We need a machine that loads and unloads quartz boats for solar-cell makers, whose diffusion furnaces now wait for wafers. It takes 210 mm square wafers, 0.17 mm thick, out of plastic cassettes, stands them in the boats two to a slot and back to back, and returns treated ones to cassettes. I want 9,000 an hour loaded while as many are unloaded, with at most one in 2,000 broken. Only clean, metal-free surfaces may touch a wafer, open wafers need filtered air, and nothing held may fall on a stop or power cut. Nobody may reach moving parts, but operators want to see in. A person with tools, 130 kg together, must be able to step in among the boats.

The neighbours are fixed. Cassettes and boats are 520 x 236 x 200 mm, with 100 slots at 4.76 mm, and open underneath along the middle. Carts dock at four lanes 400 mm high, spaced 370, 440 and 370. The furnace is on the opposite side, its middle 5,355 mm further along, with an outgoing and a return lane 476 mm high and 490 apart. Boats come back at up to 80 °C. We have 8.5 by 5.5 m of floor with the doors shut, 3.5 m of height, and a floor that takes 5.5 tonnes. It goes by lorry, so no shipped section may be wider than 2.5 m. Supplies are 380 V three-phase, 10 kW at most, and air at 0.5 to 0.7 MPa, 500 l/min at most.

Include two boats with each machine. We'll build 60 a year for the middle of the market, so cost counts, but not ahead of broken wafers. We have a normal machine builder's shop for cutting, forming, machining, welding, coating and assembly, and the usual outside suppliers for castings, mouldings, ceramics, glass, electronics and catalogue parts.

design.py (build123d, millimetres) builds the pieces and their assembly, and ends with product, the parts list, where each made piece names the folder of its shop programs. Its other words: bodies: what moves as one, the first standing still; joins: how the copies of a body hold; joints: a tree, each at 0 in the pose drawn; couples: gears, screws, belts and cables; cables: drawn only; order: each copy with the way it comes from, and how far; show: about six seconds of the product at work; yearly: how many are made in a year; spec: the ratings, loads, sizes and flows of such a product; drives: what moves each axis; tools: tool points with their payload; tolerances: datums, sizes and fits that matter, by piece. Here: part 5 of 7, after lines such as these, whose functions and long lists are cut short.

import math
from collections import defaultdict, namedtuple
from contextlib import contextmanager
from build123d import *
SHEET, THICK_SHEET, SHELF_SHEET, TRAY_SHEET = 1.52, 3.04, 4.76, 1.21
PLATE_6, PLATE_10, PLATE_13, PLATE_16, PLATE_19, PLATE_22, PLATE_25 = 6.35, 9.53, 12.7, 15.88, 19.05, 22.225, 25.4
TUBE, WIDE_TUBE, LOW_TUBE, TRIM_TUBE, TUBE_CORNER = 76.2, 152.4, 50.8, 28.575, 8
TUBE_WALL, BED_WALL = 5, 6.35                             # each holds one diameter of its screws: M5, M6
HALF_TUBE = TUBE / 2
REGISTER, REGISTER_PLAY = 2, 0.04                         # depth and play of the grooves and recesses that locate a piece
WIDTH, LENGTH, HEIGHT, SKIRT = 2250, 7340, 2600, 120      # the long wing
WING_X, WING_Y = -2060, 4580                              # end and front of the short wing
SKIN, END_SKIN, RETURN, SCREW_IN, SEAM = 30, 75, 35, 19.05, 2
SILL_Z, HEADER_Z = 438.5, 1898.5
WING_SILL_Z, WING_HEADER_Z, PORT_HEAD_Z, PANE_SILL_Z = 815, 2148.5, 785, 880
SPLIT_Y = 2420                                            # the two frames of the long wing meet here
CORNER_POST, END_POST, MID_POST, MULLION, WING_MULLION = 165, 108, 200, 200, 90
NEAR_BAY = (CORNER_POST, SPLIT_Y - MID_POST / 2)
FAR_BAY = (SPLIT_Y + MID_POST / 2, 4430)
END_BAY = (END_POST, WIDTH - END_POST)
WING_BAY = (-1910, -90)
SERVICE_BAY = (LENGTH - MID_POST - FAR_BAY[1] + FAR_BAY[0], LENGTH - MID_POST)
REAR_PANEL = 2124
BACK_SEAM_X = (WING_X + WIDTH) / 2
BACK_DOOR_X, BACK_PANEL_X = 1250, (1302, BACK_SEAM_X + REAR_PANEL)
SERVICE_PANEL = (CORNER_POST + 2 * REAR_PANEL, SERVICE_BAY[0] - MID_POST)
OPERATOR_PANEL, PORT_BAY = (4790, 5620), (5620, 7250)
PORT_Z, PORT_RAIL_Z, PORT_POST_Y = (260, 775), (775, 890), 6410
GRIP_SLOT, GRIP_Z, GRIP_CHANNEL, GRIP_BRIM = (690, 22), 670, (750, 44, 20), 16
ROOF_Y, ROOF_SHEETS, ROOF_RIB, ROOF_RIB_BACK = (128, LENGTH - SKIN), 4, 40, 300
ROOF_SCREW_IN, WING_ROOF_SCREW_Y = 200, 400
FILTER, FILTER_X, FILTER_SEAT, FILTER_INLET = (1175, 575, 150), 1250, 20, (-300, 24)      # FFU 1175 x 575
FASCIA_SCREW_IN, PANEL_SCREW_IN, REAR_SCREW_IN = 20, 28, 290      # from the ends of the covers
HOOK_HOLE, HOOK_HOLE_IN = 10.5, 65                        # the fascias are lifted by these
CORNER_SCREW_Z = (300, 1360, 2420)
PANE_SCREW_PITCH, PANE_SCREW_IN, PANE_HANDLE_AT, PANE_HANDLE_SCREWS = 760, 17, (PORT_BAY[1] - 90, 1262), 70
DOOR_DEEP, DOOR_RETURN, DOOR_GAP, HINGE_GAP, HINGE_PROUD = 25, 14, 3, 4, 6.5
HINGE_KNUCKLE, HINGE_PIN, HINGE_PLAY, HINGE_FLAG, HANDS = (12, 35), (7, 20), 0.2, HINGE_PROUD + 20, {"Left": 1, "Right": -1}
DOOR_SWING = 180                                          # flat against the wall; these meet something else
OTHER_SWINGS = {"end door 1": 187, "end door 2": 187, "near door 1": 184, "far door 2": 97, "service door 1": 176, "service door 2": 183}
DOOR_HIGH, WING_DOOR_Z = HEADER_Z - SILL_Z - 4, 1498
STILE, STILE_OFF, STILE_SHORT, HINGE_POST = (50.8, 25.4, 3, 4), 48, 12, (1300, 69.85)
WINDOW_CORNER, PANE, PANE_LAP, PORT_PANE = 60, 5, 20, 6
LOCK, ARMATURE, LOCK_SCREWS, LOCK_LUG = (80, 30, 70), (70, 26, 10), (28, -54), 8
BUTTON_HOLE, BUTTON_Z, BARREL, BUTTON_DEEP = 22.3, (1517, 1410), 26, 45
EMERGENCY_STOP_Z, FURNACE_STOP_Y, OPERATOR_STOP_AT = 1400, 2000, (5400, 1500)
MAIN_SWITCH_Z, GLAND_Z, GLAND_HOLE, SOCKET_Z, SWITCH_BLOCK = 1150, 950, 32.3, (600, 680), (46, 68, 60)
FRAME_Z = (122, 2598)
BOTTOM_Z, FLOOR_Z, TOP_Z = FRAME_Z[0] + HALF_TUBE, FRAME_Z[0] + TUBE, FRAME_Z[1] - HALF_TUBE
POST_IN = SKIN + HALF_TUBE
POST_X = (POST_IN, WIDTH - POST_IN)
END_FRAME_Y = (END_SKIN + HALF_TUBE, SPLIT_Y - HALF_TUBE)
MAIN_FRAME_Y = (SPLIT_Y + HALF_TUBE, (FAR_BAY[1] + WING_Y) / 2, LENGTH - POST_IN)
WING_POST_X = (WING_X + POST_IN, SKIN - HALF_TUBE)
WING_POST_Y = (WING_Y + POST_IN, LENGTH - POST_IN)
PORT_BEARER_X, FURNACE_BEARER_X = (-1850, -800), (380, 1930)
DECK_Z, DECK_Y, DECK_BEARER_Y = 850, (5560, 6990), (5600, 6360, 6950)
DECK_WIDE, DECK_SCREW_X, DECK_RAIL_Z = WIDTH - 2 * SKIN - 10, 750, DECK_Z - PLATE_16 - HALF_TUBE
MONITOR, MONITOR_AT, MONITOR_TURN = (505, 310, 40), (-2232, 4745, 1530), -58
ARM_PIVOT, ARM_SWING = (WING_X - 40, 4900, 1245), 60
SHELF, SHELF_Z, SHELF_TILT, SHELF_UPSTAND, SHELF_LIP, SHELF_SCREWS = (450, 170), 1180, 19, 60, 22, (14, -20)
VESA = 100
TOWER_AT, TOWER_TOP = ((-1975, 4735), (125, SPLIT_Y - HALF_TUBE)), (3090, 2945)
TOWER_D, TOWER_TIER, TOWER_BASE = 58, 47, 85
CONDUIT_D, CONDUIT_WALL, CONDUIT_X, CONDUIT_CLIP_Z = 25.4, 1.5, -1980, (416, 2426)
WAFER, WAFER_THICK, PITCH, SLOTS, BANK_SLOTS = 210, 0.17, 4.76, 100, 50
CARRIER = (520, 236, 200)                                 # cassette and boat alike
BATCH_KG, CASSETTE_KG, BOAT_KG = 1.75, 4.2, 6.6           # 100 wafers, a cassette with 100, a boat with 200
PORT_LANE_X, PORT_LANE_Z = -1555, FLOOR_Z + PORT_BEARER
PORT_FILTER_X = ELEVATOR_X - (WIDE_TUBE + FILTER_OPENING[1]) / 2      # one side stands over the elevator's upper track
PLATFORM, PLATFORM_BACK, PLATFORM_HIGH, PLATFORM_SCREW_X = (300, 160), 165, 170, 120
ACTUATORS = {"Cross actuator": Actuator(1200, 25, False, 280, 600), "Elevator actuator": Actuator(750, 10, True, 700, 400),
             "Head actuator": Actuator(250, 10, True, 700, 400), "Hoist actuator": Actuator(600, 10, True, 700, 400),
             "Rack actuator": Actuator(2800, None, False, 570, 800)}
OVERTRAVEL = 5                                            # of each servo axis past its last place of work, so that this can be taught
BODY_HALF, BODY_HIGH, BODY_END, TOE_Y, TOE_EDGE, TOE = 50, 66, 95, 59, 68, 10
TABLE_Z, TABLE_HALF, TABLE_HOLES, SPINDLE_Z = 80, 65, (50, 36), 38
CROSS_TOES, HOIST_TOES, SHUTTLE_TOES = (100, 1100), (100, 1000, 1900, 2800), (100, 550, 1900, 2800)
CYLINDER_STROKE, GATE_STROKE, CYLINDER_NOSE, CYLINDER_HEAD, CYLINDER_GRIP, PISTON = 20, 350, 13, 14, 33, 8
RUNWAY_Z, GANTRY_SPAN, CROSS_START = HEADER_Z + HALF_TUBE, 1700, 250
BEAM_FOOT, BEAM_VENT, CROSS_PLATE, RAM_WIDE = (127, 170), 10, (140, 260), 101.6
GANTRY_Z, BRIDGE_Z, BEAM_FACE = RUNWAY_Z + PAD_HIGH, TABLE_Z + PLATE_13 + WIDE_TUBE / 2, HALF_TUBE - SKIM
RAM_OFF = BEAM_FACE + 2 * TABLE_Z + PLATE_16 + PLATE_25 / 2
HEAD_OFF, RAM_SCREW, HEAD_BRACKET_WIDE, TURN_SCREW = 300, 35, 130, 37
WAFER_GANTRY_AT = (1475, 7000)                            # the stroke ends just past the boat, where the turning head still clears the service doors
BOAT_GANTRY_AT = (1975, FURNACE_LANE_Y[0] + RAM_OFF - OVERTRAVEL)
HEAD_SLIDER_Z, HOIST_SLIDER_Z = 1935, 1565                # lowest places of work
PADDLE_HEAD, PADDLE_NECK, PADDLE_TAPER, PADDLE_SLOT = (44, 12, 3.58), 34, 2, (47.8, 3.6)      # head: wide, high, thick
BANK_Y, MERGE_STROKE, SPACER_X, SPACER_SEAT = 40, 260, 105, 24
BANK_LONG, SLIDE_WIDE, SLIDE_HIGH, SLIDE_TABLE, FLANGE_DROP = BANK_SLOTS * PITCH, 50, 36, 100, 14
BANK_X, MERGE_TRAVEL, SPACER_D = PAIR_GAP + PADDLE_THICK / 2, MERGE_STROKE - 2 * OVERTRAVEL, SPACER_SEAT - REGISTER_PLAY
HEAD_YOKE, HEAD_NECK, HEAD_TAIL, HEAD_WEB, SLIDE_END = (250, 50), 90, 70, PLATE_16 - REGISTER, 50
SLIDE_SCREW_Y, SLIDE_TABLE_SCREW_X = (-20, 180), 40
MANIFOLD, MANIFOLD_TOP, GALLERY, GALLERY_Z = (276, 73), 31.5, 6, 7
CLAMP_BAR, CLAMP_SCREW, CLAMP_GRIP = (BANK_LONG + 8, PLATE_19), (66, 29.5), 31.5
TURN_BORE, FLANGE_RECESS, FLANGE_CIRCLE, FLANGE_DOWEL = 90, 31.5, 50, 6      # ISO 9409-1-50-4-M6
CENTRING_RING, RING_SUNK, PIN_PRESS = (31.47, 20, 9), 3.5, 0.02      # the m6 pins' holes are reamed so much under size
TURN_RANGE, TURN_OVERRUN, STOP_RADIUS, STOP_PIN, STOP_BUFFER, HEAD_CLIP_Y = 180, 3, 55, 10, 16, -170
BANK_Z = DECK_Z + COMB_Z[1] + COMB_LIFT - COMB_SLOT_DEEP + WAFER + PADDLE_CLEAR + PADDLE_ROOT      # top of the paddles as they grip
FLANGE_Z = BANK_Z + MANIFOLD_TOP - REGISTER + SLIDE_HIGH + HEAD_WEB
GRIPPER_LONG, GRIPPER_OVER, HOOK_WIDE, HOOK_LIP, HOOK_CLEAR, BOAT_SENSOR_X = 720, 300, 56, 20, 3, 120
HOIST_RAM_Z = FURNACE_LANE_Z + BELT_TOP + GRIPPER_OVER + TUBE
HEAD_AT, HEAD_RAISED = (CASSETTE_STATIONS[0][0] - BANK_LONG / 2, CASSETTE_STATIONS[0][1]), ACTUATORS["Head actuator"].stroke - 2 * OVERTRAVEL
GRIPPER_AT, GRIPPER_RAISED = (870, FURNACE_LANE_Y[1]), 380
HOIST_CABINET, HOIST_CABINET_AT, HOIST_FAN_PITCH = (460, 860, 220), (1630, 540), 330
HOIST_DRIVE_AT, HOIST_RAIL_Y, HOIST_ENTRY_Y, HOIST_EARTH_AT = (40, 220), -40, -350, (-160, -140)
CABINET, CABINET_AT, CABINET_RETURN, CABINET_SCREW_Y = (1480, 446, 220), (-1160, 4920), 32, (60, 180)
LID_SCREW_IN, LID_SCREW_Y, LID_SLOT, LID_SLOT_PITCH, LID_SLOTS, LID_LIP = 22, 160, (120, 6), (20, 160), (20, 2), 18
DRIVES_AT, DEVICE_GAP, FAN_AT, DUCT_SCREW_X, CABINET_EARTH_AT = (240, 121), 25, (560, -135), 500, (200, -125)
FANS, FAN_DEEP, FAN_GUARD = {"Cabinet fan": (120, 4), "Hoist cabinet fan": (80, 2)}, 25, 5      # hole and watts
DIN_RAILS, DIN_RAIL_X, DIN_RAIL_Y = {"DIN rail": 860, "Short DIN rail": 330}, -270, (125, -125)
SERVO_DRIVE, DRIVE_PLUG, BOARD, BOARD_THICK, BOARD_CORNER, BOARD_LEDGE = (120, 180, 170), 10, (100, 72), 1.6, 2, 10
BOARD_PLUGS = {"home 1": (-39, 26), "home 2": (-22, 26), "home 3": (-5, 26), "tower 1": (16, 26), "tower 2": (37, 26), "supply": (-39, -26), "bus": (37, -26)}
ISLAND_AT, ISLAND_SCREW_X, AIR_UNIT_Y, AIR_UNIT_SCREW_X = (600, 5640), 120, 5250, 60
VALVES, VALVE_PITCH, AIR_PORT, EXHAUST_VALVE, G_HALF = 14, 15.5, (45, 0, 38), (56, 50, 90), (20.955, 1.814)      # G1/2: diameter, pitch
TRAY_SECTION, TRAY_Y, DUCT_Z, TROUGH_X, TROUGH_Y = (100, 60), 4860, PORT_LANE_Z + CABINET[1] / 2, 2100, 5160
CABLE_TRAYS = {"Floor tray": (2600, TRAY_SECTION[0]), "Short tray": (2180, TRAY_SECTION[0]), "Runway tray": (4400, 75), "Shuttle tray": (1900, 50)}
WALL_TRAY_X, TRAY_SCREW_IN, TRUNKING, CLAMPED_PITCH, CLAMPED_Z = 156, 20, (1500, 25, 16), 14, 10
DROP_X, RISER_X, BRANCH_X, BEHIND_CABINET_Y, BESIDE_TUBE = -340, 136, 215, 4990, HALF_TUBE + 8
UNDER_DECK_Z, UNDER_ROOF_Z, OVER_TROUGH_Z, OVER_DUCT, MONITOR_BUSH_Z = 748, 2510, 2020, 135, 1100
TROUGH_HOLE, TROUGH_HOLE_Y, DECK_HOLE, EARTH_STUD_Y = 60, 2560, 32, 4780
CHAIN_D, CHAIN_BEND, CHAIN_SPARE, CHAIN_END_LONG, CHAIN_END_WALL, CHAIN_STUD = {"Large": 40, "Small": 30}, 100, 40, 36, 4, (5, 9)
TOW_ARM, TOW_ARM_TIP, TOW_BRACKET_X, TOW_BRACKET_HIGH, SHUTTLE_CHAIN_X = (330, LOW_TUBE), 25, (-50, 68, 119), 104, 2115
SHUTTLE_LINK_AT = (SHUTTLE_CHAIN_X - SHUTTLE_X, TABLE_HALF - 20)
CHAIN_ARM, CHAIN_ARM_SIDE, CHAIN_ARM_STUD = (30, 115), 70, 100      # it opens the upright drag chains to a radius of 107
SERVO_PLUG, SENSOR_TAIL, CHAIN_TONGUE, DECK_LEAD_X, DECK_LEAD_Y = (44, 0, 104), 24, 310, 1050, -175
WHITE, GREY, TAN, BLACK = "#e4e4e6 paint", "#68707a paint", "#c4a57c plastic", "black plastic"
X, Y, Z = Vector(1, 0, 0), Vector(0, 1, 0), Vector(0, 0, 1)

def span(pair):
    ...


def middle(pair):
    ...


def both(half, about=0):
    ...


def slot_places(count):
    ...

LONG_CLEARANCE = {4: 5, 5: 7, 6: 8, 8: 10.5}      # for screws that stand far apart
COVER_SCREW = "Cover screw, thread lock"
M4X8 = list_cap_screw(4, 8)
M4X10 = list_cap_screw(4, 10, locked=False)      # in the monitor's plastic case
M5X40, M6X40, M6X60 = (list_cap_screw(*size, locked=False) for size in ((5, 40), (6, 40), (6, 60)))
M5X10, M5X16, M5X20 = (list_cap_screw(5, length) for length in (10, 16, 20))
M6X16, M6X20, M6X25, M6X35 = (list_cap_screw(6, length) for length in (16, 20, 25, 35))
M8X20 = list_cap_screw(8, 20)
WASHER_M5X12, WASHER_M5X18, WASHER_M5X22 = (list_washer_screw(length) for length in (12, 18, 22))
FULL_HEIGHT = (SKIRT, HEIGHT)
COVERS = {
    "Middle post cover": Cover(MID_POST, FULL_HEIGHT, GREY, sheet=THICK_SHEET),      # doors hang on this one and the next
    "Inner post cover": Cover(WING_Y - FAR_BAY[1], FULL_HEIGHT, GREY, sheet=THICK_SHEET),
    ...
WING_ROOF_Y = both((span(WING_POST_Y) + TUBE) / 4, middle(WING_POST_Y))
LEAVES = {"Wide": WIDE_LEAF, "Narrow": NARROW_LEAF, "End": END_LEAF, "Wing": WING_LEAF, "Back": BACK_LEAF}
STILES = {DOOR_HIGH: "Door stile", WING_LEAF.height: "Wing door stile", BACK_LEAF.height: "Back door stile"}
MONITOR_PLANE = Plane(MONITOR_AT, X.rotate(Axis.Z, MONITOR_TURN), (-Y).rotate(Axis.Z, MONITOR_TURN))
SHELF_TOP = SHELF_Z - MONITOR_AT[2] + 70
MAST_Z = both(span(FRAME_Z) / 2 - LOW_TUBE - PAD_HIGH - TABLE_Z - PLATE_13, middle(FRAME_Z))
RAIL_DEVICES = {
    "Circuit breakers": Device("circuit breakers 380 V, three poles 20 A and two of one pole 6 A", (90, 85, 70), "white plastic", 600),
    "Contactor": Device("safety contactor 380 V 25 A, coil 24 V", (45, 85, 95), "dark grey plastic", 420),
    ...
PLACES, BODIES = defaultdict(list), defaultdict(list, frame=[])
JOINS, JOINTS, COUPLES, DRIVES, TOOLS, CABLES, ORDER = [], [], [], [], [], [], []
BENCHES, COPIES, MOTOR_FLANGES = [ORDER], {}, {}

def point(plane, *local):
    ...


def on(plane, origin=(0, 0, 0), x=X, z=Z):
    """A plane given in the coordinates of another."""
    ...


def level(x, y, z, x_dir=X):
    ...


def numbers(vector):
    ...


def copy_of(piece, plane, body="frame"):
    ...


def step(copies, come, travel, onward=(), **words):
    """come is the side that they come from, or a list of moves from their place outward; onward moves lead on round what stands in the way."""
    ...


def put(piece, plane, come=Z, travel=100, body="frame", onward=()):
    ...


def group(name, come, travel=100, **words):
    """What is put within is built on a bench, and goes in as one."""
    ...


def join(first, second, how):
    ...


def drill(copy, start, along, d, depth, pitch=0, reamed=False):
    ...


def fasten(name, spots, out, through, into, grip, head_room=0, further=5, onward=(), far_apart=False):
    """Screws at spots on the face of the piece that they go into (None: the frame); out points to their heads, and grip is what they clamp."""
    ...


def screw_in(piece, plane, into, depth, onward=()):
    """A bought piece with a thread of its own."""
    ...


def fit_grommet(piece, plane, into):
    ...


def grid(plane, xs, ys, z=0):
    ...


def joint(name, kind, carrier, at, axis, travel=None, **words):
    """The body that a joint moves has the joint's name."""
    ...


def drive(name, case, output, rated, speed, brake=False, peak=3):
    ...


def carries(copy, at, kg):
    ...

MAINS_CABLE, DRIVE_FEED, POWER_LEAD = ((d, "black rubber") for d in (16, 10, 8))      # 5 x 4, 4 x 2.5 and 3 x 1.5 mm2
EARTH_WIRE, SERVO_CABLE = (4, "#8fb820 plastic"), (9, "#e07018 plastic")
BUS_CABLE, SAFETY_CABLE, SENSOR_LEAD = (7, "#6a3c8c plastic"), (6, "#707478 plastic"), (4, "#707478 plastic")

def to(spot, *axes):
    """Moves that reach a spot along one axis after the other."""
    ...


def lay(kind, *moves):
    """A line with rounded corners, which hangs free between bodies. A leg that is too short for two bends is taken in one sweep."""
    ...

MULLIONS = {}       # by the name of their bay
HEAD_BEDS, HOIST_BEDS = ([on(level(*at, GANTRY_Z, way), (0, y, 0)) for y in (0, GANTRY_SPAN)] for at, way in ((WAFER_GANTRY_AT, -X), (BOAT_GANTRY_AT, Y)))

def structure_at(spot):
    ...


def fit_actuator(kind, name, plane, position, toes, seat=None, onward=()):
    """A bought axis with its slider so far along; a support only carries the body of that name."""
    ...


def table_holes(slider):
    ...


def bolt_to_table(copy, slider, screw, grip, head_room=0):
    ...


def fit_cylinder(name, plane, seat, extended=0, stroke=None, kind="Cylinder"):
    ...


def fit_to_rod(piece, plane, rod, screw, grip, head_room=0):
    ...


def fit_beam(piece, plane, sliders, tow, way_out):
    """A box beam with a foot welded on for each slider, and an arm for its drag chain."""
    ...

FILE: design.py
def fit_gantry(name, beds, kinds, toes, trough, along, across, lowest, raised):
    """Long axis and support on the runways' pads, bridge, cross axis and upright axis."""
    plane = beds[0]
    long_name, cross_name = (f"{name} x", f"{name} y")[::1 if abs(plane.x_dir.X) > 0.5 else -1]
    sliders = [fit_actuator(kind, long_name, bed, along, toes, onward=[Z * 50]) for kind, bed in zip(kinds, beds)]
    tow = on(plane, (along, trough, BRIDGE_Z + WIDE_TUBE / 2 + PLATE_13), Y * math.copysign(1, trough))
    bridge = fit_beam("Gantry bridge", on(plane, (along, GANTRY_SPAN / 2, BRIDGE_Z), Y), sliders, tow, [Z * 60])
    cross = fit_actuator("Cross actuator", cross_name, on(plane, (along - BEAM_FACE, CROSS_START, BRIDGE_Z), Y, -X), across, CROSS_TOES, bridge)
    out = cross.plane.z_dir
    plate = put("Cross plate", on(cross.plane, (0, 0, TABLE_Z)), out, 30, cross.body, [X * 200])
    bolt_to_table(plate, cross, M6X20, PLATE_16 - 6.5, 6.5)
    centre, bottom = point(plate.plane, 0, 0, PLATE_16), lowest - OVERTRAVEL
    return fit_actuator(kinds[2], f"{name} z", Plane((centre.X, centre.Y, bottom), Z, out), raised + OVERTRAVEL, both(110, centre.Z - bottom), plate, [out * 250, X * 200])


def bolt_ram(name, ram, slider):
    """The upper two screws also hold the arm for the drag chain."""
    out, holes = slider.plane.z_dir, table_holes(slider)
    fasten(M6X35, holes[:2], out, [ram], slider, PLATE_25)
    arm = put("Chain arm", Plane(point(ram.plane, TABLE_HOLES[0], 0, PLATE_25), gantry_piece(name, "Tow arm").plane.x_dir, out), out, 30, ram.body, [X * 300])
    fasten(M6X40, holes[2:], out, [arm, ram], slider, PLATE_25 + PLATE_6)


def stack_bank(plane, body):
    """Fifty paddles in the slots of their manifold, clamped onto its gasket."""
    manifold = put("Bank manifold", plane, body=body)
    put("Bank gasket", plane, -Z, 20, body)
    step([copy_of("Suction paddle", on(plane, (x, 0, 0), Y, X), body) for x in slot_places(BANK_SLOTS)], -Z, 20)
    for side in (1, -1):
        clamp = put("Paddle clamp", on(plane, (0, side * (MANIFOLD[1] - CLAMP_BAR[1]) / 2, -PADDLE_HEAD[1]), X * side), plane.y_dir * side, 30, body)
        fasten(M5X40, grid(plane, both(CLAMP_SCREW[0]), [side * CLAMP_SCREW[1]], -PADDLE_HEAD[1]), Z, [manifold], clamp, CLAMP_GRIP, PADDLE_HEAD[1] + MANIFOLD_TOP - CLAMP_GRIP)
    screw_in("Vacuum ejector", on(plane, (-MANIFOLD[0] / 2, 0, GALLERY_Z), Y, -X), manifold, 11)
    return manifold


def build_wafer_gantry():
    slider = fit_gantry("head", HEAD_BEDS, ("Cross actuator", "Short support", "Head actuator"), CROSS_TOES, WAFER_GANTRY_AT[1] - TROUGH_Y,
                        WAFER_GANTRY_AT[0] + HEAD_OFF - HEAD_AT[0], WAFER_GANTRY_AT[1] - CROSS_START - HEAD_AT[1], HEAD_SLIDER_Z, HEAD_RAISED)
    with group("wafer head", X, 450):
        build_head(put("Head ram", on(slider.plane, (0, 0, TABLE_Z)), body=slider.body))
    bolt_ram("head", COPIES["Head ram-1"], slider)


def build_head(ram):
    flange = level(*HEAD_AT, FLANGE_Z + HEAD_RAISED)
    bracket = put("Head bracket", on(flange, (0, 0, FLANGE_DROP)), -Z, 30, ram.body)
    fasten(M8X20, grid(bracket.plane, [RAM_OFF - HEAD_OFF], (-RAM_SCREW, 0, RAM_SCREW), PLATE_16), -Z, [bracket], ram, PLATE_16 - 8.5, 8.5)
    case, output = copy_of("Turn motor case", flange, ram.body), copy_of("Turn motor flange", flange, "head turn")
    step([case, output], Z, 40)
    fasten(M5X20, grid(bracket.plane, both(TURN_SCREW), both(TURN_SCREW), PLATE_16), Z, [case], bracket, 8)
    reach = TURN_RANGE / 2 + TURN_OVERRUN + 2 * math.degrees(math.asin((STOP_PIN + STOP_BUFFER) / 4 / STOP_RADIUS))
    for angle in both(reach):
        screw_in("Turn buffer", on(bracket.plane, X.rotate(Axis.Z, angle) * STOP_RADIUS, X, -Z), bracket, PLATE_16)
    joint("head turn", "hinge", ram.body, flange.origin, Z, (0, TURN_RANGE))
    drive("head turn", case, output, 28, 180)
    with group("head plate", -Z, 40):
        plate = put("Head plate", flange, body=output.body)
        put("Centring ring", on(flange, (0, 0, -RING_SUNK)), Z, 20, plate.body)
        for piece, at in (("Flange dowel", (FLANGE_CIRCLE / 2, 0, -10)), ("Turn stop pin", (0, -STOP_RADIUS, -12))):
            join(put(piece, on(flange, at), Z, 30, plate.body), plate, "press")
        screw_in("Cable clamp", on(flange, (0, HEAD_CLIP_Y, 0)), plate, PLATE_16)
    circle = both(FLANGE_CIRCLE / 2 * math.cos(math.radians(45)))
    fasten(M6X16, grid(flange, circle, circle), -Z, [plate], output, PLATE_16 - 8.5, 8.5)
    carries(plate, point(flange, 0, 0, -HEAD_WEB), BATCH_KG)

    slide = on(flange, (BANK_X, -BANK_Y - MERGE_TRAVEL, -HEAD_WEB))
    with group("bank B", -Z, 40):
        manifold = stack_bank(on(slide, (0, 0, REGISTER - SLIDE_HIGH - MANIFOLD_TOP), -X), "bank merge")
        rail, table = copy_of("Merge slide body", on(slide, (0, -OVERTRAVEL, 0)), plate.body), copy_of("Merge slide table", slide, manifold.body)
        step([rail, table], Z, 30)
        fasten(M6X20, grid(slide, both(SLIDE_TABLE_SCREW_X), [0], -SLIDE_HIGH), Z, [table], manifold, 8)
    fasten(M6X20, grid(slide, [0], SLIDE_SCREW_Y), Z, [plate], rail, HEAD_WEB)
    joint("bank merge", "slide", plate.body, point(slide, 0, 0, -18), Y, (-OVERTRAVEL, MERGE_STROKE - OVERTRAVEL))
    drive("bank merge", rail, table, 170, 300)

    with group("bank A", -Z, 60):
        manifold = stack_bank(level(HEAD_AT[0] - BANK_X, HEAD_AT[1] + BANK_Y, BANK_Z + HEAD_RAISED), plate.body)
        step([copy_of("Bank spacer", on(manifold.plane, (x, 0, MANIFOLD_TOP - REGISTER)), plate.body) for x in both(SPACER_X)], Z, 20)
    fasten(M6X60, grid(manifold.plane, both(SPACER_X), [0], MANIFOLD_TOP - REGISTER), Z, [plate], manifold, SLIDE_HIGH + HEAD_WEB)


def build_boat_gantry():
    slider = fit_gantry("hoist", HOIST_BEDS, ("Rack actuator", "Long support", "Hoist actuator"), HOIST_TOES, BOAT_GANTRY_AT[0] - TROUGH_X,
                        GRIPPER_AT[1] + RAM_OFF - BOAT_GANTRY_AT[1], BOAT_GANTRY_AT[0] - CROSS_START - GRIPPER_AT[0], HOIST_SLIDER_Z, GRIPPER_RAISED)
    ram = put("Hoist ram", on(slider.plane, (0, 0, TABLE_Z)), -Y, 30, slider.body)
    bolt_ram("hoist", ram, slider)
    beam = put("Gripper beam", level(*GRIPPER_AT, HOIST_RAM_Z + GRIPPER_RAISED - HALF_TUBE), -Z, 30, ram.body)
    fasten(M8X20, grid(beam.plane, both(RAM_SCREW), [0], HALF_TUBE), -Z, [beam], ram, BED_WALL, TUBE - BED_WALL)
    carries(beam, point(beam.plane, 0, 0, -HALF_TUBE), BOAT_KG)
    screw_in("Boat sensor", on(beam.plane, (BOAT_SENSOR_X, 0, -HALF_TUBE), X, -Z), beam, BED_WALL)
    front = CARRIER[0] / 2 + HOOK_CLEAR + HOOK_LIP - CYLINDER_STROKE - CYLINDER_NOSE
    for name, side in (("near hook", -1), ("far hook", 1)):
        rod = fit_cylinder(name, on(beam.plane, (side * front, 0, -HALF_TUBE), X * side, -Z), beam, CYLINDER_STROKE, kind="Hook cylinder")
        fit_to_rod("Boat hook", on(rod.plane, (CYLINDER_NOSE, 0, 0)), rod, WASHER_M5X12, THICK_SHEET)


# ------------------------------------------------------------------ cabinets and cable ways
def mounting_plate(cabinet):
    return on(cabinet.plane, (0, 0, -THICK_SHEET), -X, -Z)


def fit_rail(piece, cabinet, at, devices):
    """Gives the rail, and where its free length begins."""
    rail = put(piece, on(mounting_plate(cabinet), (*at, 0)), -Y, 30)
    fasten(M4X8, grid(rail.plane, both(DIN_RAILS[piece] / 2 - 15), [0]), -Y, [rail], cabinet, 1)
    x = 40 - DIN_RAILS[piece] / 2
    for name in devices:
        wide = RAIL_DEVICES[name].size[0]
        join(put(name, on(rail.plane, (x + wide / 2, 0, 7.5)), -Y, 30), rail, "snap")
        x += wide + DEVICE_GAP
    return rail, x


def fit_servo_drive(cabinet, at):
    servo = put("Servo drive", on(mounting_plate(cabinet), (*at, 0)), -Y, 300)
    fasten(M4X8, grid(servo.plane, [0], both(SERVO_DRIVE[1] / 2 - 10)), -Y, [servo], cabinet, 4, further=400)


def snap_into(cabinet, piece, plane):
    if piece in FANS:
        drill(cabinet, plane.origin, -plane.z_dir, FANS[piece][0], THICK_SHEET)
    join(put(piece, plane, -plane.z_dir, 40), cabinet, "snap")


def build_hoist_cabinet():
    """The lower fan blows in, the upper one out."""
    cabinet, (wide, high, deep) = COPIES["Hoist cabinet-1"], HOIST_CABINET
    inside, wall, centre = mounting_plate(cabinet), wide / 2 - THICK_SHEET, deep / 2 - THICK_SHEET
    fit_rail("Short DIN rail", cabinet, (0, HOIST_RAIL_Y), ["Terminal row"])
    fit_servo_drive(cabinet, HOIST_DRIVE_AT)
    for y in both(HOIST_FAN_PITCH / 2):
        snap_into(cabinet, "Hoist cabinet fan", on(inside, (-wall, y, centre), Y, X))
    snap_into(cabinet, "Cable entry", on(inside, (wall, HOIST_ENTRY_Y, centre), Z, -X))
    screw_in("Earth stud", on(inside, (*HOIST_EARTH_AT, 0)), cabinet, 2 * THICK_SHEET)
    with group("hoist cabinet lid", [Y * -30, Z * 400]):
        lid = put("Hoist cabinet lid", on(inside, (0, 0, deep - THICK_SHEET)))
        join(put("Earth weld stud", on(lid.plane, (*HOIST_EARTH_AT, 0), X, -Z), Y, 30), lid, "weld")
    fasten(M4X8, grid(lid.plane, both(wide / 2 - LID_SCREW_IN), both(high / 3)), -Y, [lid], cabinet, SHEET)


def build_cabinet():
    cabinet = put("Control cabinet", Plane((*CABINET_AT, DUCT_Z), -X, Y), -Y, 400)
    inside = mounting_plate(cabinet)
    fasten(M6X16, [Vector(x, CABINET_AT[1] - y, PORT_LANE_Z) for x in PORT_BEARER_X for y in CABINET_SCREW_Y], Z, [cabinet], None, THICK_SHEET)
    fit_rail("DIN rail", cabinet, (DIN_RAIL_X, DIN_RAIL_Y[0]), ("Circuit breakers", "Contactor", "Contactor", "Lane supply", "Power supply", "Fuse module", "Computer", "Safety relay"))
    rail, x = fit_rail("DIN rail", cabinet, (DIN_RAIL_X, DIN_RAIL_Y[1]), ("Terminal row", "Controller"))
    carrier = join(put("Board carrier", on(rail.plane, (x + BOARD[0] / 2, 0, 7.5)), -Y, 30), rail, "snap")
    join(put("Sensor board", on(carrier.plane, (0, 0, BOARD_LEDGE)), -Y, 30), carrier, "snap")
    for k in range(3):
        fit_servo_drive(cabinet, (DRIVES_AT[0] + k * (SERVO_DRIVE[0] + DEVICE_GAP), DRIVES_AT[1]))
    duct = put("Wiring duct", inside, -Y, 240)
    fasten(M4X8, grid(inside, both(DUCT_SCREW_X), [0]), -Y, [duct], cabinet, 2)
    snap_into(cabinet, "Cabinet fan", on(inside, (*FAN_AT, 0)))
    snap_into(cabinet, "Cable entry", Plane((CABINET_AT[0] + CABINET[0] / 2 - THICK_SHEET, TRAY_Y, DUCT_Z), Y, -X))
    screw_in("Earth stud", on(inside, (*CABINET_EARTH_AT, 0)), cabinet, 2 * THICK_SHEET)
    for spot in (Vector(POST_X[1], EARTH_STUD_Y, DECK_RAIL_Z), Vector(WING_POST_X[1], TRAY_Y - 100, BOTTOM_Z), Vector(POST_X[0], SPLIT_Y - 200, BOTTOM_Z)):
        screw_in("Earth stud", level(*(spot + Z * HALF_TUBE)), structure_at(spot), TUBE_WALL)      # one on each frame
    with group("cabinet lid", -Y, 200):
        lid = put("Cabinet lid", on(inside, (0, 0, CABINET[2] - THICK_SHEET)))
        join(put("Earth weld stud", on(lid.plane, (*CABINET_EARTH_AT, 0), X, -Z), Y, 30), lid, "weld")
    fasten(M4X8, grid(lid.plane, both(CABINET[0] / 2 - LID_SCREW_IN), both(LID_SCREW_Y)), -Y, [lid], cabinet, SHEET)
    unit = put("Air service unit", Plane((POST_X[1] - HALF_TUBE, AIR_UNIT_Y, SILL_Z), -Y, -X), -X, 30)
    fasten(M5X10, grid(unit.plane, both(AIR_UNIT_SCREW_X), [0]), -X, [unit], None, 4)
    screw_in("Exhaust valve", on(unit.plane, (-AIR_PORT[0], *AIR_PORT[1:]), Z, -X), unit, 16, [X * -200, Y * 150])
    behind_inlet = Vector(POST_X[1], middle(SERVICE_PANEL), SILL_Z)
    screw_in("Cable clamp", level(*(behind_inlet + Z * HALF_TUBE)), structure_at(behind_inlet), TUBE_WALL)


def fit_trays():
    """A tray across the floor, a riser at the inner corner, a tray over the front doors, and beside each gantry a trough, which its chain's fixed end also holds down."""
    floor_x, riser_z = POST_X[1] + TRAY_SCREW_IN - CABLE_TRAYS["Floor tray"][0] / 2, TOP_Z + TRAY_SCREW_IN - CABLE_TRAYS["Short tray"][0] / 2
    runway_y, ends = END_FRAME_Y[0] - TRAY_SCREW_IN + CABLE_TRAYS["Runway tray"][0] / 2, (END_FRAME_Y[0], MAIN_FRAME_Y[1] - 24)
    for name, plane, along, places in (("Floor tray", level(floor_x, TRAY_Y, FLOOR_Z), floor_x, POST_X),
                                       ("Runway tray", level(TROUGH_X, runway_y, RUNWAY_Z, Y), runway_y, ends),
                                       ("Runway tray", level(WALL_TRAY_X, runway_y, RUNWAY_Z, Y), runway_y, (END_FRAME_Y[1], *ends)),
                                       ("Short tray", Plane((POST_X[0] + HALF_TUBE, TRAY_Y, riser_z), Z, X), riser_z, (DECK_RAIL_Z, TOP_Z)),
                                       ("Short tray", level(WIDTH / 2, TROUGH_Y, RUNWAY_Z), WIDTH / 2, POST_X[1:])):
        tray = put(name, plane, plane.z_dir, 70)
        fasten(COVER_SCREW, grid(plane, [place - along for place in places], [0]), plane.z_dir, [tray], None, 1, further=60)
    fit_grommet("Trough grommet", level(TROUGH_X, TROUGH_HOLE_Y, RUNWAY_Z + 1), COPIES["Runway tray-1"])
    for spot in (Vector(WIDTH / 2, END_FRAME_Y[0], HEADER_Z), Vector(middle(WING_BAY), WING_POST_Y[0], WING_HEADER_Z)):
        join(put("Wall trunking", Plane(spot + Y * HALF_TUBE, -X, Y), Y, 30, onward=[Z * -400]), structure_at(spot), "glue")


CHAINS = {}      # by the body that each feeds: its two ends, the way that it leaves them, and its two straight runs


def fit_chain(size, way, *ends, onward=()):      # its links are not drawn
    """A round drag chain in a U, with slack for the whole range. Each end: the copy that holds it, a spot on that, the way out of its face, and a tray between."""
    mouths, (carrier, body) = [], (end[0].body for end in ends)
    for holder, spot, out, *trays in ends:
        for tray in trays:
            drill(tray, spot + out, -out, LONG_CLEARANCE[5], 1)
        bracket = screw_in(f"{size} chain end bracket", Plane(spot + out * len(trays), way, out), holder, CHAIN_STUD[1] + 3, onward)
        mouths.append(point(bracket.plane, 0, 0, CHAIN_D[size] / 2 + CHAIN_END_WALL))
    slide, ahead = next(entry for entry in JOINTS if entry["name"] == body), (mouths[1] - mouths[0]).dot(way)
    straight = max(abs(ahead + end * way.dot(Vector(slide["axis"]))) for end in slide["range"]) + CHAIN_SPARE
    CHAINS[body] = (*mouths, way, (straight + ahead) / 2, (straight - ahead) / 2)
    lay((CHAIN_D[size], BLACK), carrier, *through_chain(body, Vector(), lead=0))


def through_chain(body, offset, *axes, lead=30):
    """The moves of a line that lies so far off the middle of a body's chain, and comes to it along these axes."""
    fixed, moving, way, fixed_run, moving_run = CHAINS[body]
    before = offset - way * (CHAIN_END_LONG / 2 + lead)
    return [*to(fixed + before, *axes), fixed + before, fixed + offset + way * fixed_run, body, moving + offset + way * moving_run, moving + before]


def gantry_piece(name, piece):
    return next(copy for copy in COPIES.values() if copy.piece == piece and copy.body.startswith(name))


def fit_drag_chains():
    def on_frame(x, y, z, *trays):
        return structure_at(Vector(x, y, z - 1)), Vector(x, y, z), Z, *(COPIES[name] for name in trays)

    def on_copy(copy, spot=(0, 0, 0), out=Z):
        return copy, point(copy.plane, *spot), out

    stroke = ACTUATORS["Cross actuator"].stroke
    fit_chain("Large", Y, on_frame(SHUTTLE_CHAIN_X, MAIN_FRAME_Y[1], DECK_Z, "Shuttle tray-1"), on_copy(COPIES["Shuttle tow bracket-1"], (*SHUTTLE_LINK_AT, TOW_BRACKET_HIGH)))
    tow, mast = COPIES["Tow arm-1"], COPIES["Elevator mast-1"]
    fit_chain("Large", Y, on_frame(tow.plane.origin.X, tow.plane.origin.Y - stroke / 2, RUNWAY_Z), on_copy(tow), onward=[Z * 100, Y * 150, X * -2400])
    fit_chain("Small", -Z, on_copy(mast, (DECK_Z - middle(MAST_Z), WIDE_TUBE / 2, -20), X),
              on_copy(COPIES["Elevator platform-1"], (PLATFORM[0] / 2 - 25, -PLATFORM_BACK - PLATE_6, PLATFORM_HIGH - 30), -Y), onward=[Y * -300, Z * 1900])
    for name, way, trough in (("head", X, (POST_X[0], TROUGH_Y, RUNWAY_Z, "Short tray-2")), ("hoist", -Y, (TROUGH_X, END_FRAME_Y[1], RUNWAY_Z, "Runway tray-1"))):
        tow, cross, plate, arm = (gantry_piece(name, piece) for piece in ("Tow arm", "Cross actuator body", "Cross plate", "Chain arm"))
        outward = tow.plane.x_dir
        side = outward.dot(cross.plane.x_dir)
        fit_chain("Large", way, on_frame(*trough), on_copy(tow), onward=[Z * 100])
        fit_chain("Large", -outward, on_copy(cross, (stroke / 2 + side * (stroke / 2 + BODY_END - 15), -BODY_HALF, TABLE_Z - CHAIN_D["Large"] / 2 - CHAIN_END_WALL)),
                  on_copy(plate, (0, 25 - CHAIN_TONGUE, 0), -plate.plane.z_dir))
        fit_chain("Small", -Z, on_copy(plate, (side * CROSS_PLATE[0] / 2, CROSS_PLATE[1] / 2 - 45, PLATE_16 / 2), outward),
                  on_copy(arm, (CHAIN_ARM_SIDE, 0, CHAIN_ARM_STUD), outward), onward=[outward * 100])


# ------------------------------------------------------------------ covers and doors
Wall = namedtuple("Wall", "origin along out")
FRONT, END, REAR = Wall(Vector(), Y, -X), Wall(Vector(), X, -Y), Wall(X * WIDTH, Y, X)
WING_FRONT, PORT_END, BACK = Wall(Y * WING_Y, X, -Y), Wall(X * WING_X, Y, -X), Wall(Y * LENGTH, X, Y)
# A door hinges on a post's edge, and its leaf lies toward way (1 or -1) along the wall.
Door = namedtuple("Door", "kind wall edge way z header hinges", defaults=(middle((SILL_Z, HEADER_Z)), HEADER_Z, (-1, 0, 1)))
DOORS = {}
for door_number, door_way in ((1, 1), (2, -1)):
    DOORS[f"near door {door_number}"] = Door("Wide", FRONT, NEAR_BAY[door_number - 1], door_way)
    DOORS[f"far door {door_number}"] = Door("Narrow", FRONT, FAR_BAY[door_number - 1], door_way)
    DOORS[f"end door {door_number}"] = Door("End", END, END_BAY[door_number - 1], door_way)
    DOORS[f"wing door {door_number}"] = Door("Wing", WING_FRONT, middle(WING_BAY) - door_way * WING_MULLION / 2, -door_way, WING_DOOR_Z, WING_HEADER_Z)
    DOORS[f"service door {door_number}"] = Door("Narrow", REAR, SERVICE_BAY[door_number - 1], door_way, hinges=(-1, 1))
DOORS["back door"] = Door("Back", BACK, BACK_DOOR_X, -1, middle((SKIRT, HEADER_Z)), hinges=(-1, 1))      # to the second cassette station


def on_wall(wall, along, z, depth=0):
    return Plane(wall.origin + wall.along * along + Z * z - wall.out * depth, Z.cross(wall.out), wall.out)


def screw_cover(cover, wall, places, heights, t=SHEET):
    t = COVERS[cover.piece].sheet if cover.piece in COVERS else t
    fasten(COVER_SCREW, [on_wall(wall, along, z, SKIN).origin for along in places for z in heights], wall.out, [cover], None, t, SKIN - t)


def screw_heights(name):
    return both(span(COVERS[name].z) / 2 - SEAM / 2 - SCREW_IN, middle(COVERS[name].z))


def weld_cover(name, wall, along, rows=(0, 1)):
    """A white cover that never comes off is stitch-welded to the rails by its lower (0) and upper (1) return, and coated with its frame."""
    cover = put(name, on_wall(wall, along, middle(COVERS[name].z)), wall.out)
    for row in rows:
        join(cover, structure_at(on_wall(wall, along, screw_heights(name)[row], POST_IN).origin), "weld")
    return cover

@contextmanager
def fitted_cover(name, wall, start, inset=PANEL_SCREW_IN, places=None):
    """A cover that gets its fittings on the bench before it is hung."""
    with group(f"{name.lower()} {len(PLACES[name]) + 1}", wall.out):
        cover = put(name, on_wall(wall, start + COVERS[name].width / 2, middle(COVERS[name].z)))
        yield cover
    screw_cover(cover, wall, places or (start + inset, start + COVERS[name].width - inset), screw_heights(name))


def hang_cover(name, wall, start, inset=PANEL_SCREW_IN, places=None):
    """A bare cover from start along its wall, screwed on at bottom and top."""
    cover = put(name, on_wall(wall, start + COVERS[name].width / 2, middle(COVERS[name].z)), wall.out)
    screw_cover(cover, wall, places or (start + inset, start + COVERS[name].width - inset), screw_heights(name))
    return cover


def fit_device(piece, cover, wall, along, z, hole=BUTTON_HOLE, nut="Button nut"):
    plane = on_wall(wall, along, z)
    drill(cover, plane.origin, -wall.out, hole, SHEET)
    put(piece, plane, wall.out, 40)
    put(nut, on(plane, (0, 0, -SHEET), X, -Z), -wall.out, 50)


def fit_bush(cover, plane):
    drill(cover, plane.origin, -plane.z_dir, BUTTON_HOLE, SHEET)
    join(put("Cable bush", plane, plane.z_dir, 30), cover, "snap")


def glaze(pane_name, plane, sheet, travel=50):      # the bond is elastic acrylic foam tape 20 x 1, drawn with no thickness
    join(put(pane_name, on(plane, (0, 0, -SHEET)), -plane.z_dir, travel, sheet.body), sheet, "glue")


def leaf_plane(door):
    return Plane(on_wall(door.wall, door.edge + door.way * (HINGE_GAP - SEAM / 2), door.z).origin, door.wall.along * door.way, door.wall.out)


def weld_hinges(half, carrier, *names):
    """The pin halves of these doors on their post, or the socket halves on a leaf, before it is coated."""
    for door in (DOORS[name] for name in names):
        plane = leaf_plane(door)
        piece = f"{'Left' if plane.y_dir.Z > 0 else 'Right'} hinge {half} half"
        spots = grid(plane, [-HINGE_GAP / 2], [k * LEAVES[door.kind].hinge_pitch for k in door.hinges], HINGE_PROUD)
        step([join(copy_of(piece, level(*spot, plane.x_dir), carrier.body), carrier, "weld") for spot in spots], plane.x_dir * (1 if half == "pin" else -1), 20)


def hang_door(name):
    """It is dropped onto its pins standing open, and swung shut."""
    door = DOORS[name]
    sizes, plane, out = LEAVES[door.kind], leaf_plane(door), door.wall.out
    pivot, axis = point(plane, -HINGE_GAP / 2, 0, HINGE_PROUD), -plane.y_dir
    stile_at = point(plane, sizes.width - sizes.pull_in - STILE_OFF, 0, -SHEET - STILE[1] / 2)
    lock_plane = on_wall(door.wall, stile_at.dot(door.wall.along), door.header - HALF_TUBE, SHEET + STILE[1] + ARMATURE[2])
    lock = put("Guard lock", lock_plane, -Z, 40)
    fasten(M5X16, grid(lock_plane, both(LOCK_SCREWS[0]), [0], LOCK_SCREWS[1]), -Z, [lock], None, LOCK_LUG, further=70)
    with group(name, [Z * (HINGE_PIN[1] + 5), out * 100], turn={"at": numbers(pivot), "axis": numbers(axis), "angle": 90}):
        leaf = put(f"{door.kind} door leaf", plane, body=name)
        stile = join(put(STILES[sizes.height], Plane(stile_at, Z, -out), -out, 50, name), leaf, "weld")
        weld_hinges("socket", leaf, name)
        screw_in("Lock armature", on(lock_plane, (0, -LOCK[1] / 2, ARMATURE[2]), X, -Z), stile, STILE[2])
        if sizes.window:
            glaze(f"{door.kind} door window", on(plane, (sizes.window_at, 0, 0)), leaf)
        join(put("Door pull", on(plane, (sizes.width - sizes.pull_in, 0, 0)), out, 30, name), leaf, "snap")
    # Open, it swings by hand; shut, it is held by the magnet of its guard lock, which the joint does not name
    joint(name, "hinge", "frame", pivot, axis, (0, OTHER_SWINGS.get(name, DOOR_SWING)), holds_by="hand", lifts_off=True)


def clad_bay(name, size, wall, bay):
    """Fascia, kick panel, buttons and a pair of doors between two post covers."""
    fascia = hang_cover(f"{size} fascia", wall, bay[0], FASCIA_SCREW_IN)
    for spot in grid(fascia.plane, both(span(bay) / 2 - FASCIA_SCREW_IN), both((HEIGHT - HEADER_Z) / 2 - HOOK_HOLE_IN)):
        drill(fascia, spot, -wall.out, HOOK_HOLE, SHEET)
    hang_cover(f"{size} kick panel", wall, bay[0])
    for piece, z in zip(("Start button", "Stop button"), BUTTON_Z):
        fit_device(piece, MULLIONS[name], wall, middle(bay), z)
    for number in (1, 2):
        hang_door(f"{name} door {number}")


def clad_long_wing():
    with group("corner post cover", FRONT.out, 150):
        near = put("Corner post cover", Plane(Z * middle(FULL_HEIGHT), -Y, FRONT.out))
        weld_hinges("pin", near, "near door 1")
    far = put("Corner post cover", Plane(REAR.origin + Z * middle(FULL_HEIGHT), -Y, REAR.out), REAR.out, 150)
    for corner, wall in ((near, FRONT), (far, REAR)):
        screw_cover(corner, wall, [CORNER_POST - PANEL_SCREW_IN], CORNER_SCREW_Z, THICK_SHEET)
    for number in (1, 2):
        hang_door(f"end door {number}")
    with fitted_cover("Middle post cover", FRONT, NEAR_BAY[1], POST_IN) as post:
        weld_hinges("pin", post, "near door 2", "far door 1")
    with fitted_cover("Inner post cover", FRONT, FAR_BAY[1], places=[MAIN_FRAME_Y[1]]) as post:
        weld_hinges("pin", post, "far door 2")
    clad_bay("near", "Near", FRONT, NEAR_BAY)
    clad_bay("far", "Far", FRONT, FAR_BAY)


def clad_back():
    for number, start in enumerate((SERVICE_PANEL[1], SERVICE_BAY[1]), 1):
        with fitted_cover("Middle post cover", REAR, start, POST_IN) as post:
            weld_hinges("pin", post, f"service door {number}")
    clad_bay("service", "Far", REAR, SERVICE_BAY)
    with fitted_cover("Furnace port panel", REAR, CORNER_POST, REAR_SCREW_IN) as panel:
        fit_device("Emergency stop", panel, REAR, FURNACE_STOP_Y, EMERGENCY_STOP_Z)
    hang_cover("Rear panel", REAR, CORNER_POST + REAR_PANEL, REAR_SCREW_IN)
    for wall, start in ((REAR, CORNER_POST), (REAR, CORNER_POST + REAR_PANEL), (BACK, BACK_SEAM_X)):
        hang_cover("Rear fascia", wall, start, REAR_SCREW_IN)
    hang_door("back door")
    inlets = (("Emergency stop", EMERGENCY_STOP_Z), ("Main switch", MAIN_SWITCH_Z, BUTTON_HOLE, "Main switch block"), ("Mains gland", GLAND_Z, GLAND_HOLE, "Gland nut"),
              ("Host socket", SOCKET_Z[0]), ("Handshake socket", SOCKET_Z[1]), ("Air inlet", SILL_Z + HALF_TUBE + CLAMPED_Z))
    with fitted_cover("Service panel", REAR, SERVICE_PANEL[0], MAIN_FRAME_Y[1] - SERVICE_PANEL[0]) as panel:
        for piece, *place in inlets:
            fit_device(piece, panel, REAR, middle(SERVICE_PANEL), *place)
        join(put("Earth weld stud", on(on_wall(REAR, EARTH_STUD_Y, GLAND_Z + 100, SHEET), z=-Z), -X, 30), panel, "weld")


def clad_short_wing():
    corner = put("Wing corner cover", Plane((WING_X, WING_Y, middle(FULL_HEIGHT)), -Y, -X), -X, 180)
    screw_cover(corner, PORT_END, [OPERATOR_PANEL[0] - SEAM / 2 - SCREW_IN], (BOTTOM_Z, PORT_HEAD_Z, TOP_Z))
    far_corner = put("Port corner cover", Plane((WING_X, LENGTH, middle(FULL_HEIGHT)), Y, -X), -X, 270)
    screw_cover(far_corner, PORT_END, [WING_POST_Y[1]], screw_heights("Narrow post cover"))
    hang_cover("Narrow post cover", WING_FRONT, WING_BAY[1], places=[WING_BAY[1] + 25])
    for number, start in enumerate((WING_BAY[0], middle(WING_BAY)), 1):
        with fitted_cover("Cabinet panel", WING_FRONT, start) as panel:
            join(put("Grip channel", on_wall(WING_FRONT, panel.plane.origin.X, GRIP_Z, SHEET), Y, 50), panel, "weld")
        hang_door(f"wing door {number}")
    hang_cover("Port fascia", PORT_END, OPERATOR_PANEL[0])
    panel = COPIES["Operator panel-1"]
    fit_device("Emergency stop", panel, PORT_END, *OPERATOR_STOP_AT)
    fit_bush(panel, on_wall(PORT_END, BEHIND_CABINET_Y, MONITOR_BUSH_Z))
    pane_z = (PORT_RAIL_Z[1], WING_HEADER_Z)
    with group("port pane", -X):
        pane = put("Port pane", on_wall(PORT_END, middle(PORT_BAY), middle(pane_z), SKIN))
        handle = put("Pane handle", on_wall(PORT_END, *PANE_HANDLE_AT, SKIN - PORT_PANE), -X, 30)
        fasten(WASHER_M5X18, grid(handle.plane, [0], both(PANE_HANDLE_SCREWS / 2)), X, [pane], handle, PORT_PANE)
    fasten(WASHER_M5X18, grid(pane.plane, (-PANE_SCREW_PITCH, 0, PANE_SCREW_PITCH), both(span(pane_z) / 2 - PANE_SCREW_IN)), -X, [pane], None, PORT_PANE)

    with group("corner conduit", -Y):
        conduit = put("Corner conduit", level(CONDUIT_X, WING_Y - CONDUIT_D / 2 - 2, middle(FRAME_Z)))
        clips = [join(put("Conduit clip", on_wall(WING_FRONT, CONDUIT_X, z), way, 350), conduit, "clamp") for z, way in zip(CONDUIT_CLIP_Z, (-Z, Z))]
        for way in (-Z, Z):
            join(put("Conduit plug", on(conduit.plane, tuple(way * span(FRAME_Z) / 2), X, way), way, 30), conduit, "press")
    for clip in clips:
        fasten("Clip screw", [point(clip.plane, -31, 0, 0)], -Y, [clip], corner, 2)

    pivot = level(*ARM_PIVOT)
    bracket, arm = copy_of("Arm wall bracket", pivot), copy_of("Monitor arm", pivot, "monitor arm")
    step([bracket, arm], -X, 60)
    fasten(M6X16, [Vector(WING_X + SHEET, ARM_PIVOT[1], z) for z in both(60, ARM_PIVOT[2])], -X, [bracket, panel], None, 8 + SHEET)
    facing = MONITOR_PLANE.z_dir
    shelf = put("Keyboard shelf", on(MONITOR_PLANE, (0, SHELF_TOP, -MONITOR[2]), -X, Y), facing, 40, arm.body)
    fasten(M5X16, grid(shelf.plane, both(SHELF_SCREWS[0]), [0], SHELF_SCREWS[1]), facing, [shelf], arm, SHELF_SHEET)
    monitor = put("Monitor", MONITOR_PLANE, facing, 40, arm.body)
    fasten(M4X10, grid(MONITOR_PLANE, both(VESA / 2), both(VESA / 2), -MONITOR[2]), -facing, [arm], monitor, 3)      # VESA 100
    joint("monitor arm", "hinge", "frame", pivot.origin, -Z, (0, ARM_SWING), holds_by=[bracket.name, arm.name])


def screw_down_roof(name, x, y, rails, screw_y, filter_x=None):
    sheet = put(name, level(x, y, FRAME_Z[1]))
    fasten(COVER_SCREW, grid(sheet.plane, both(span(rails) / 2), both(screw_y)), Z, [sheet], None, SHEET)
    if filter_x is not None:
        join(put("Filter fan unit", on(sheet.plane, (filter_x, 0, SHEET))), sheet, "rests")
    return sheet


def lay_roof():
    pitch = span(ROOF_Y) / ROOF_SHEETS
    sheets = [screw_down_roof("Roof sheet", WIDTH / 2, ROOF_Y[0] + (k + 0.5) * pitch, POST_X, pitch / 2 - ROOF_SCREW_IN, FILTER_X - WIDTH / 2) for k in range(ROOF_SHEETS)]
    under_towers = (COPIES["Wing roof sheet-1"], sheets.pop(1))
    screw_down_roof("Port roof sheet", middle(WING_POST_X), WING_ROOF_Y[1], WING_POST_X, WING_ROOF_SCREW_Y, PORT_FILTER_X - middle(WING_POST_X))
    for sheet in sheets:      # in the other sheets the tower's hole lets the fans' leads out
        fit_bush(sheet, Plane(sheet.plane.origin - under_towers[1].plane.origin + Vector(*TOWER_AT[1], FRAME_Z[1] + SHEET)))
    for pole, spot, top, sheet, colours in zip(("Tall tower pole", "Short tower pole"), TOWER_AT, TOWER_TOP, under_towers, (("Green", "Amber", "Red"), ("Blue", "Green", "Red"))):
        tube, underside = structure_at(Vector(*spot, TOP_Z)), Plane((*spot, TOP_Z - HALF_TUBE), X, -Z)
        foot = screw_in(pole, level(*spot, FRAME_Z[1] + SHEET), tube, SHEET + TUBE_WALL)
        drill(sheet, foot.plane.origin, -Z, BUTTON_HOLE, SHEET)
        fit_grommet("Tube grommet", underside, tube)
        for k, colour in enumerate(colours):
            put(f"{colour} lamp tier", level(*spot, top - (3 - k) * TOWER_TIER), Z, 30)


# ------------------------------------------------------------------ cables and hoses
TERMINALS_TAKEN = defaultdict(int)
TRAY_PLACES = [(TRAY_Y + y, layer) for layer in range(-20, 21, 10) for y in range(-40, 41, 8)]
BUNDLE = [Vector(5, 5, 5), Vector(-5, -5, 5), Vector(5, -5, -5), Vector(-5, 5, -5), Vector(14, 14, 0), Vector(-14, -14, 0)]      # places in a drag chain


def motor_of(name):
    return COPIES[next(entry["by"][0] for entry in DRIVES if entry["joint"] == name)]


def to_plug(name, *axes):
    plane = MOTOR_FLANGES.get(name, motor_of(name).plane)
    plug = point(plane, *SERVO_PLUG)
    return [*to(plug + plane.x_dir * 40, *axes), plug]


def next_terminal(name, rise=OVER_DUCT):
    """From a plug of the sensor board, or a device's next free terminal, out past its neighbours."""
    device, k = COPIES["Sensor board-1" if name in BOARD_PLUGS else name], TERMINALS_TAKEN[name]
    TERMINALS_TAKEN[name] += 1
    if name in BOARD_PLUGS:
        local = (*BOARD_PLUGS[name], BOARD_THICK)
    elif device.piece == "Servo drive":
        local = (26 * (k % 4 - 1.5), 35 if k > 3 else -35, SERVO_DRIVE[2] + DRIVE_PLUG)
    elif device.piece in FANS:
        local = (0, 0, FAN_DEEP)
    else:
        wide, high, deep = RAIL_DEVICES[device.piece].size
        local = (8 * k + 6 - wide / 2, 0, deep)
    return [point(device.plane, *local), point(device.plane, *local[:2], max(local[2] + 31, rise))]


def terminal(name, y, layer, rise=OVER_DUCT):
    """From a terminal in the control cabinet into the wiring duct."""
    start, bow = next_terminal(name, rise)
    return [start, bow, Vector(bow.X, bow.Y, DUCT_Z + layer), Vector(bow.X, y, DUCT_Z + layer)]


def from_hoist_cabinet(name):
    """Out through the cable entry, to the line's own place beside the rear bottom rail."""
    entry, k = COPIES["Cable entry-2"].plane.origin, TERMINALS_TAKEN["Cable entry-2"]
    TERMINALS_TAKEN["Cable entry-2"] += 1
    start, bow = next_terminal(name)
    return [start, *corners_of(bow, [(Z, entry.Z + 6 - 12 * (k % 2)), (Y, entry.Y + 30 - 14 * (k // 2)), (X, entry.X + 70), (Z, FLOOR_Z + 7 + 9 * (k // 2)), (X, POST_X[1] - HALF_TUBE - 5 - 9 * (k % 2))])]


def from_cabinet(name, height=None):
    """Out through the cable entry; with a height, on by the floor tray and up the riser."""
    y, layer = TRAY_PLACES.pop(0)
    moves = [*terminal(name, y, layer), (X, DROP_X + layer)]
    if height:
        moves += [(Z, FLOOR_Z + 30 + layer), (X, RISER_X - layer), (Z, height), (X, BRANCH_X)]
    return moves


def from_island(offset):
    """From the valve island's end, up the riser."""
    return [point(COPIES["Valve island-1"].plane, -110, offset.Y - 10, 19), (X, BRANCH_X + 20 + offset.X), (Y, TRAY_Y + offset.Y), (X, RISER_X),
            (Z, OVER_TROUGH_Z + 30 + offset.Z), (X, BRANCH_X)]


def to_operator(name, y):
    return [*from_cabinet(name), (Y, y), (Z, PORT_LANE_Z + 16), (X, WING_POST_X[0] + BESIDE_TUBE)]


def lug(name):
    return point(COPIES[name].plane, 0, 0, 3)


def wire_cabinet():
    drives = [f"Servo drive-{k}" for k in range(1, 4)]
    feeds = ((DRIVE_FEED, "Contactor-1", ("Circuit breakers-1", "Contactor-2")), (DRIVE_FEED, "Terminal row-1", ("Contactor-2", "Lane supply-1", *drives)),
             (POWER_LEAD, "Circuit breakers-1", ["Power supply-1"]), (DRIVE_FEED, "Fuse module-1", ("Power supply-1", "Terminal row-1")),
             (DRIVE_FEED, "Lane supply-1", ["Terminal row-1"]),
             (SENSOR_LEAD, "Terminal row-1", ("Controller-1", "Computer-1", "Safety relay-1", "supply", "Cabinet fan-1")),
             (SENSOR_LEAD, "Safety relay-1", ("Contactor-1", "Contactor-2")), (BUS_CABLE, "Controller-1", (*drives, "Computer-1", "bus", "Terminal row-1")))
    for k, (kind, source, loads) in enumerate(feeds):
        for load in loads:
            lay(kind, *terminal(source, *TRAY_PLACES[-1 - k]), *terminal(load, *TRAY_PLACES[-1 - k])[::-1])


def wire_hoist_cabinet():
    """Power, fieldbus, both 24 V and the gate's safety circuit come along the back of the floor."""
    for kind, source in ((DRIVE_FEED, "Terminal row-1"), (BUS_CABLE, "Controller-1"), (BUS_CABLE, "Terminal row-1"), (POWER_LEAD, "Lane supply-1"), (SAFETY_CABLE, "Safety relay-1")):
        way_in = from_hoist_cabinet("Terminal row-2")[::-1]
        lay(kind, *from_cabinet(source), (Z, FLOOR_Z + 50), (X, way_in[0].X), (Z, FLOOR_Z + 115), (Y, TRAY_Y - 130), (Z, way_in[0].Z), *way_in)
    for kind, load in ((DRIVE_FEED, "Servo drive-4"), (BUS_CABLE, "Servo drive-4"), (SENSOR_LEAD, "Hoist cabinet fan-1"), (SENSOR_LEAD, "Hoist cabinet fan-2")):
        end, bow = next_terminal(load)
        lay(kind, *next_terminal("Terminal row-2"), bow, end)
    plate_lug, lid_lug = lug("Earth stud-5"), lug("Earth weld stud-2")
    lay(EARTH_WIRE, *next_terminal("Terminal row-2"), (Z, plate_lug.Z + 40), *to(plate_lug + Z * 7, X, Y, Z))
    lay(EARTH_WIRE, plate_lug - Z * 7, (Z, plate_lug.Z - 250), *to(lid_lug - Z * 7, Y, Z))
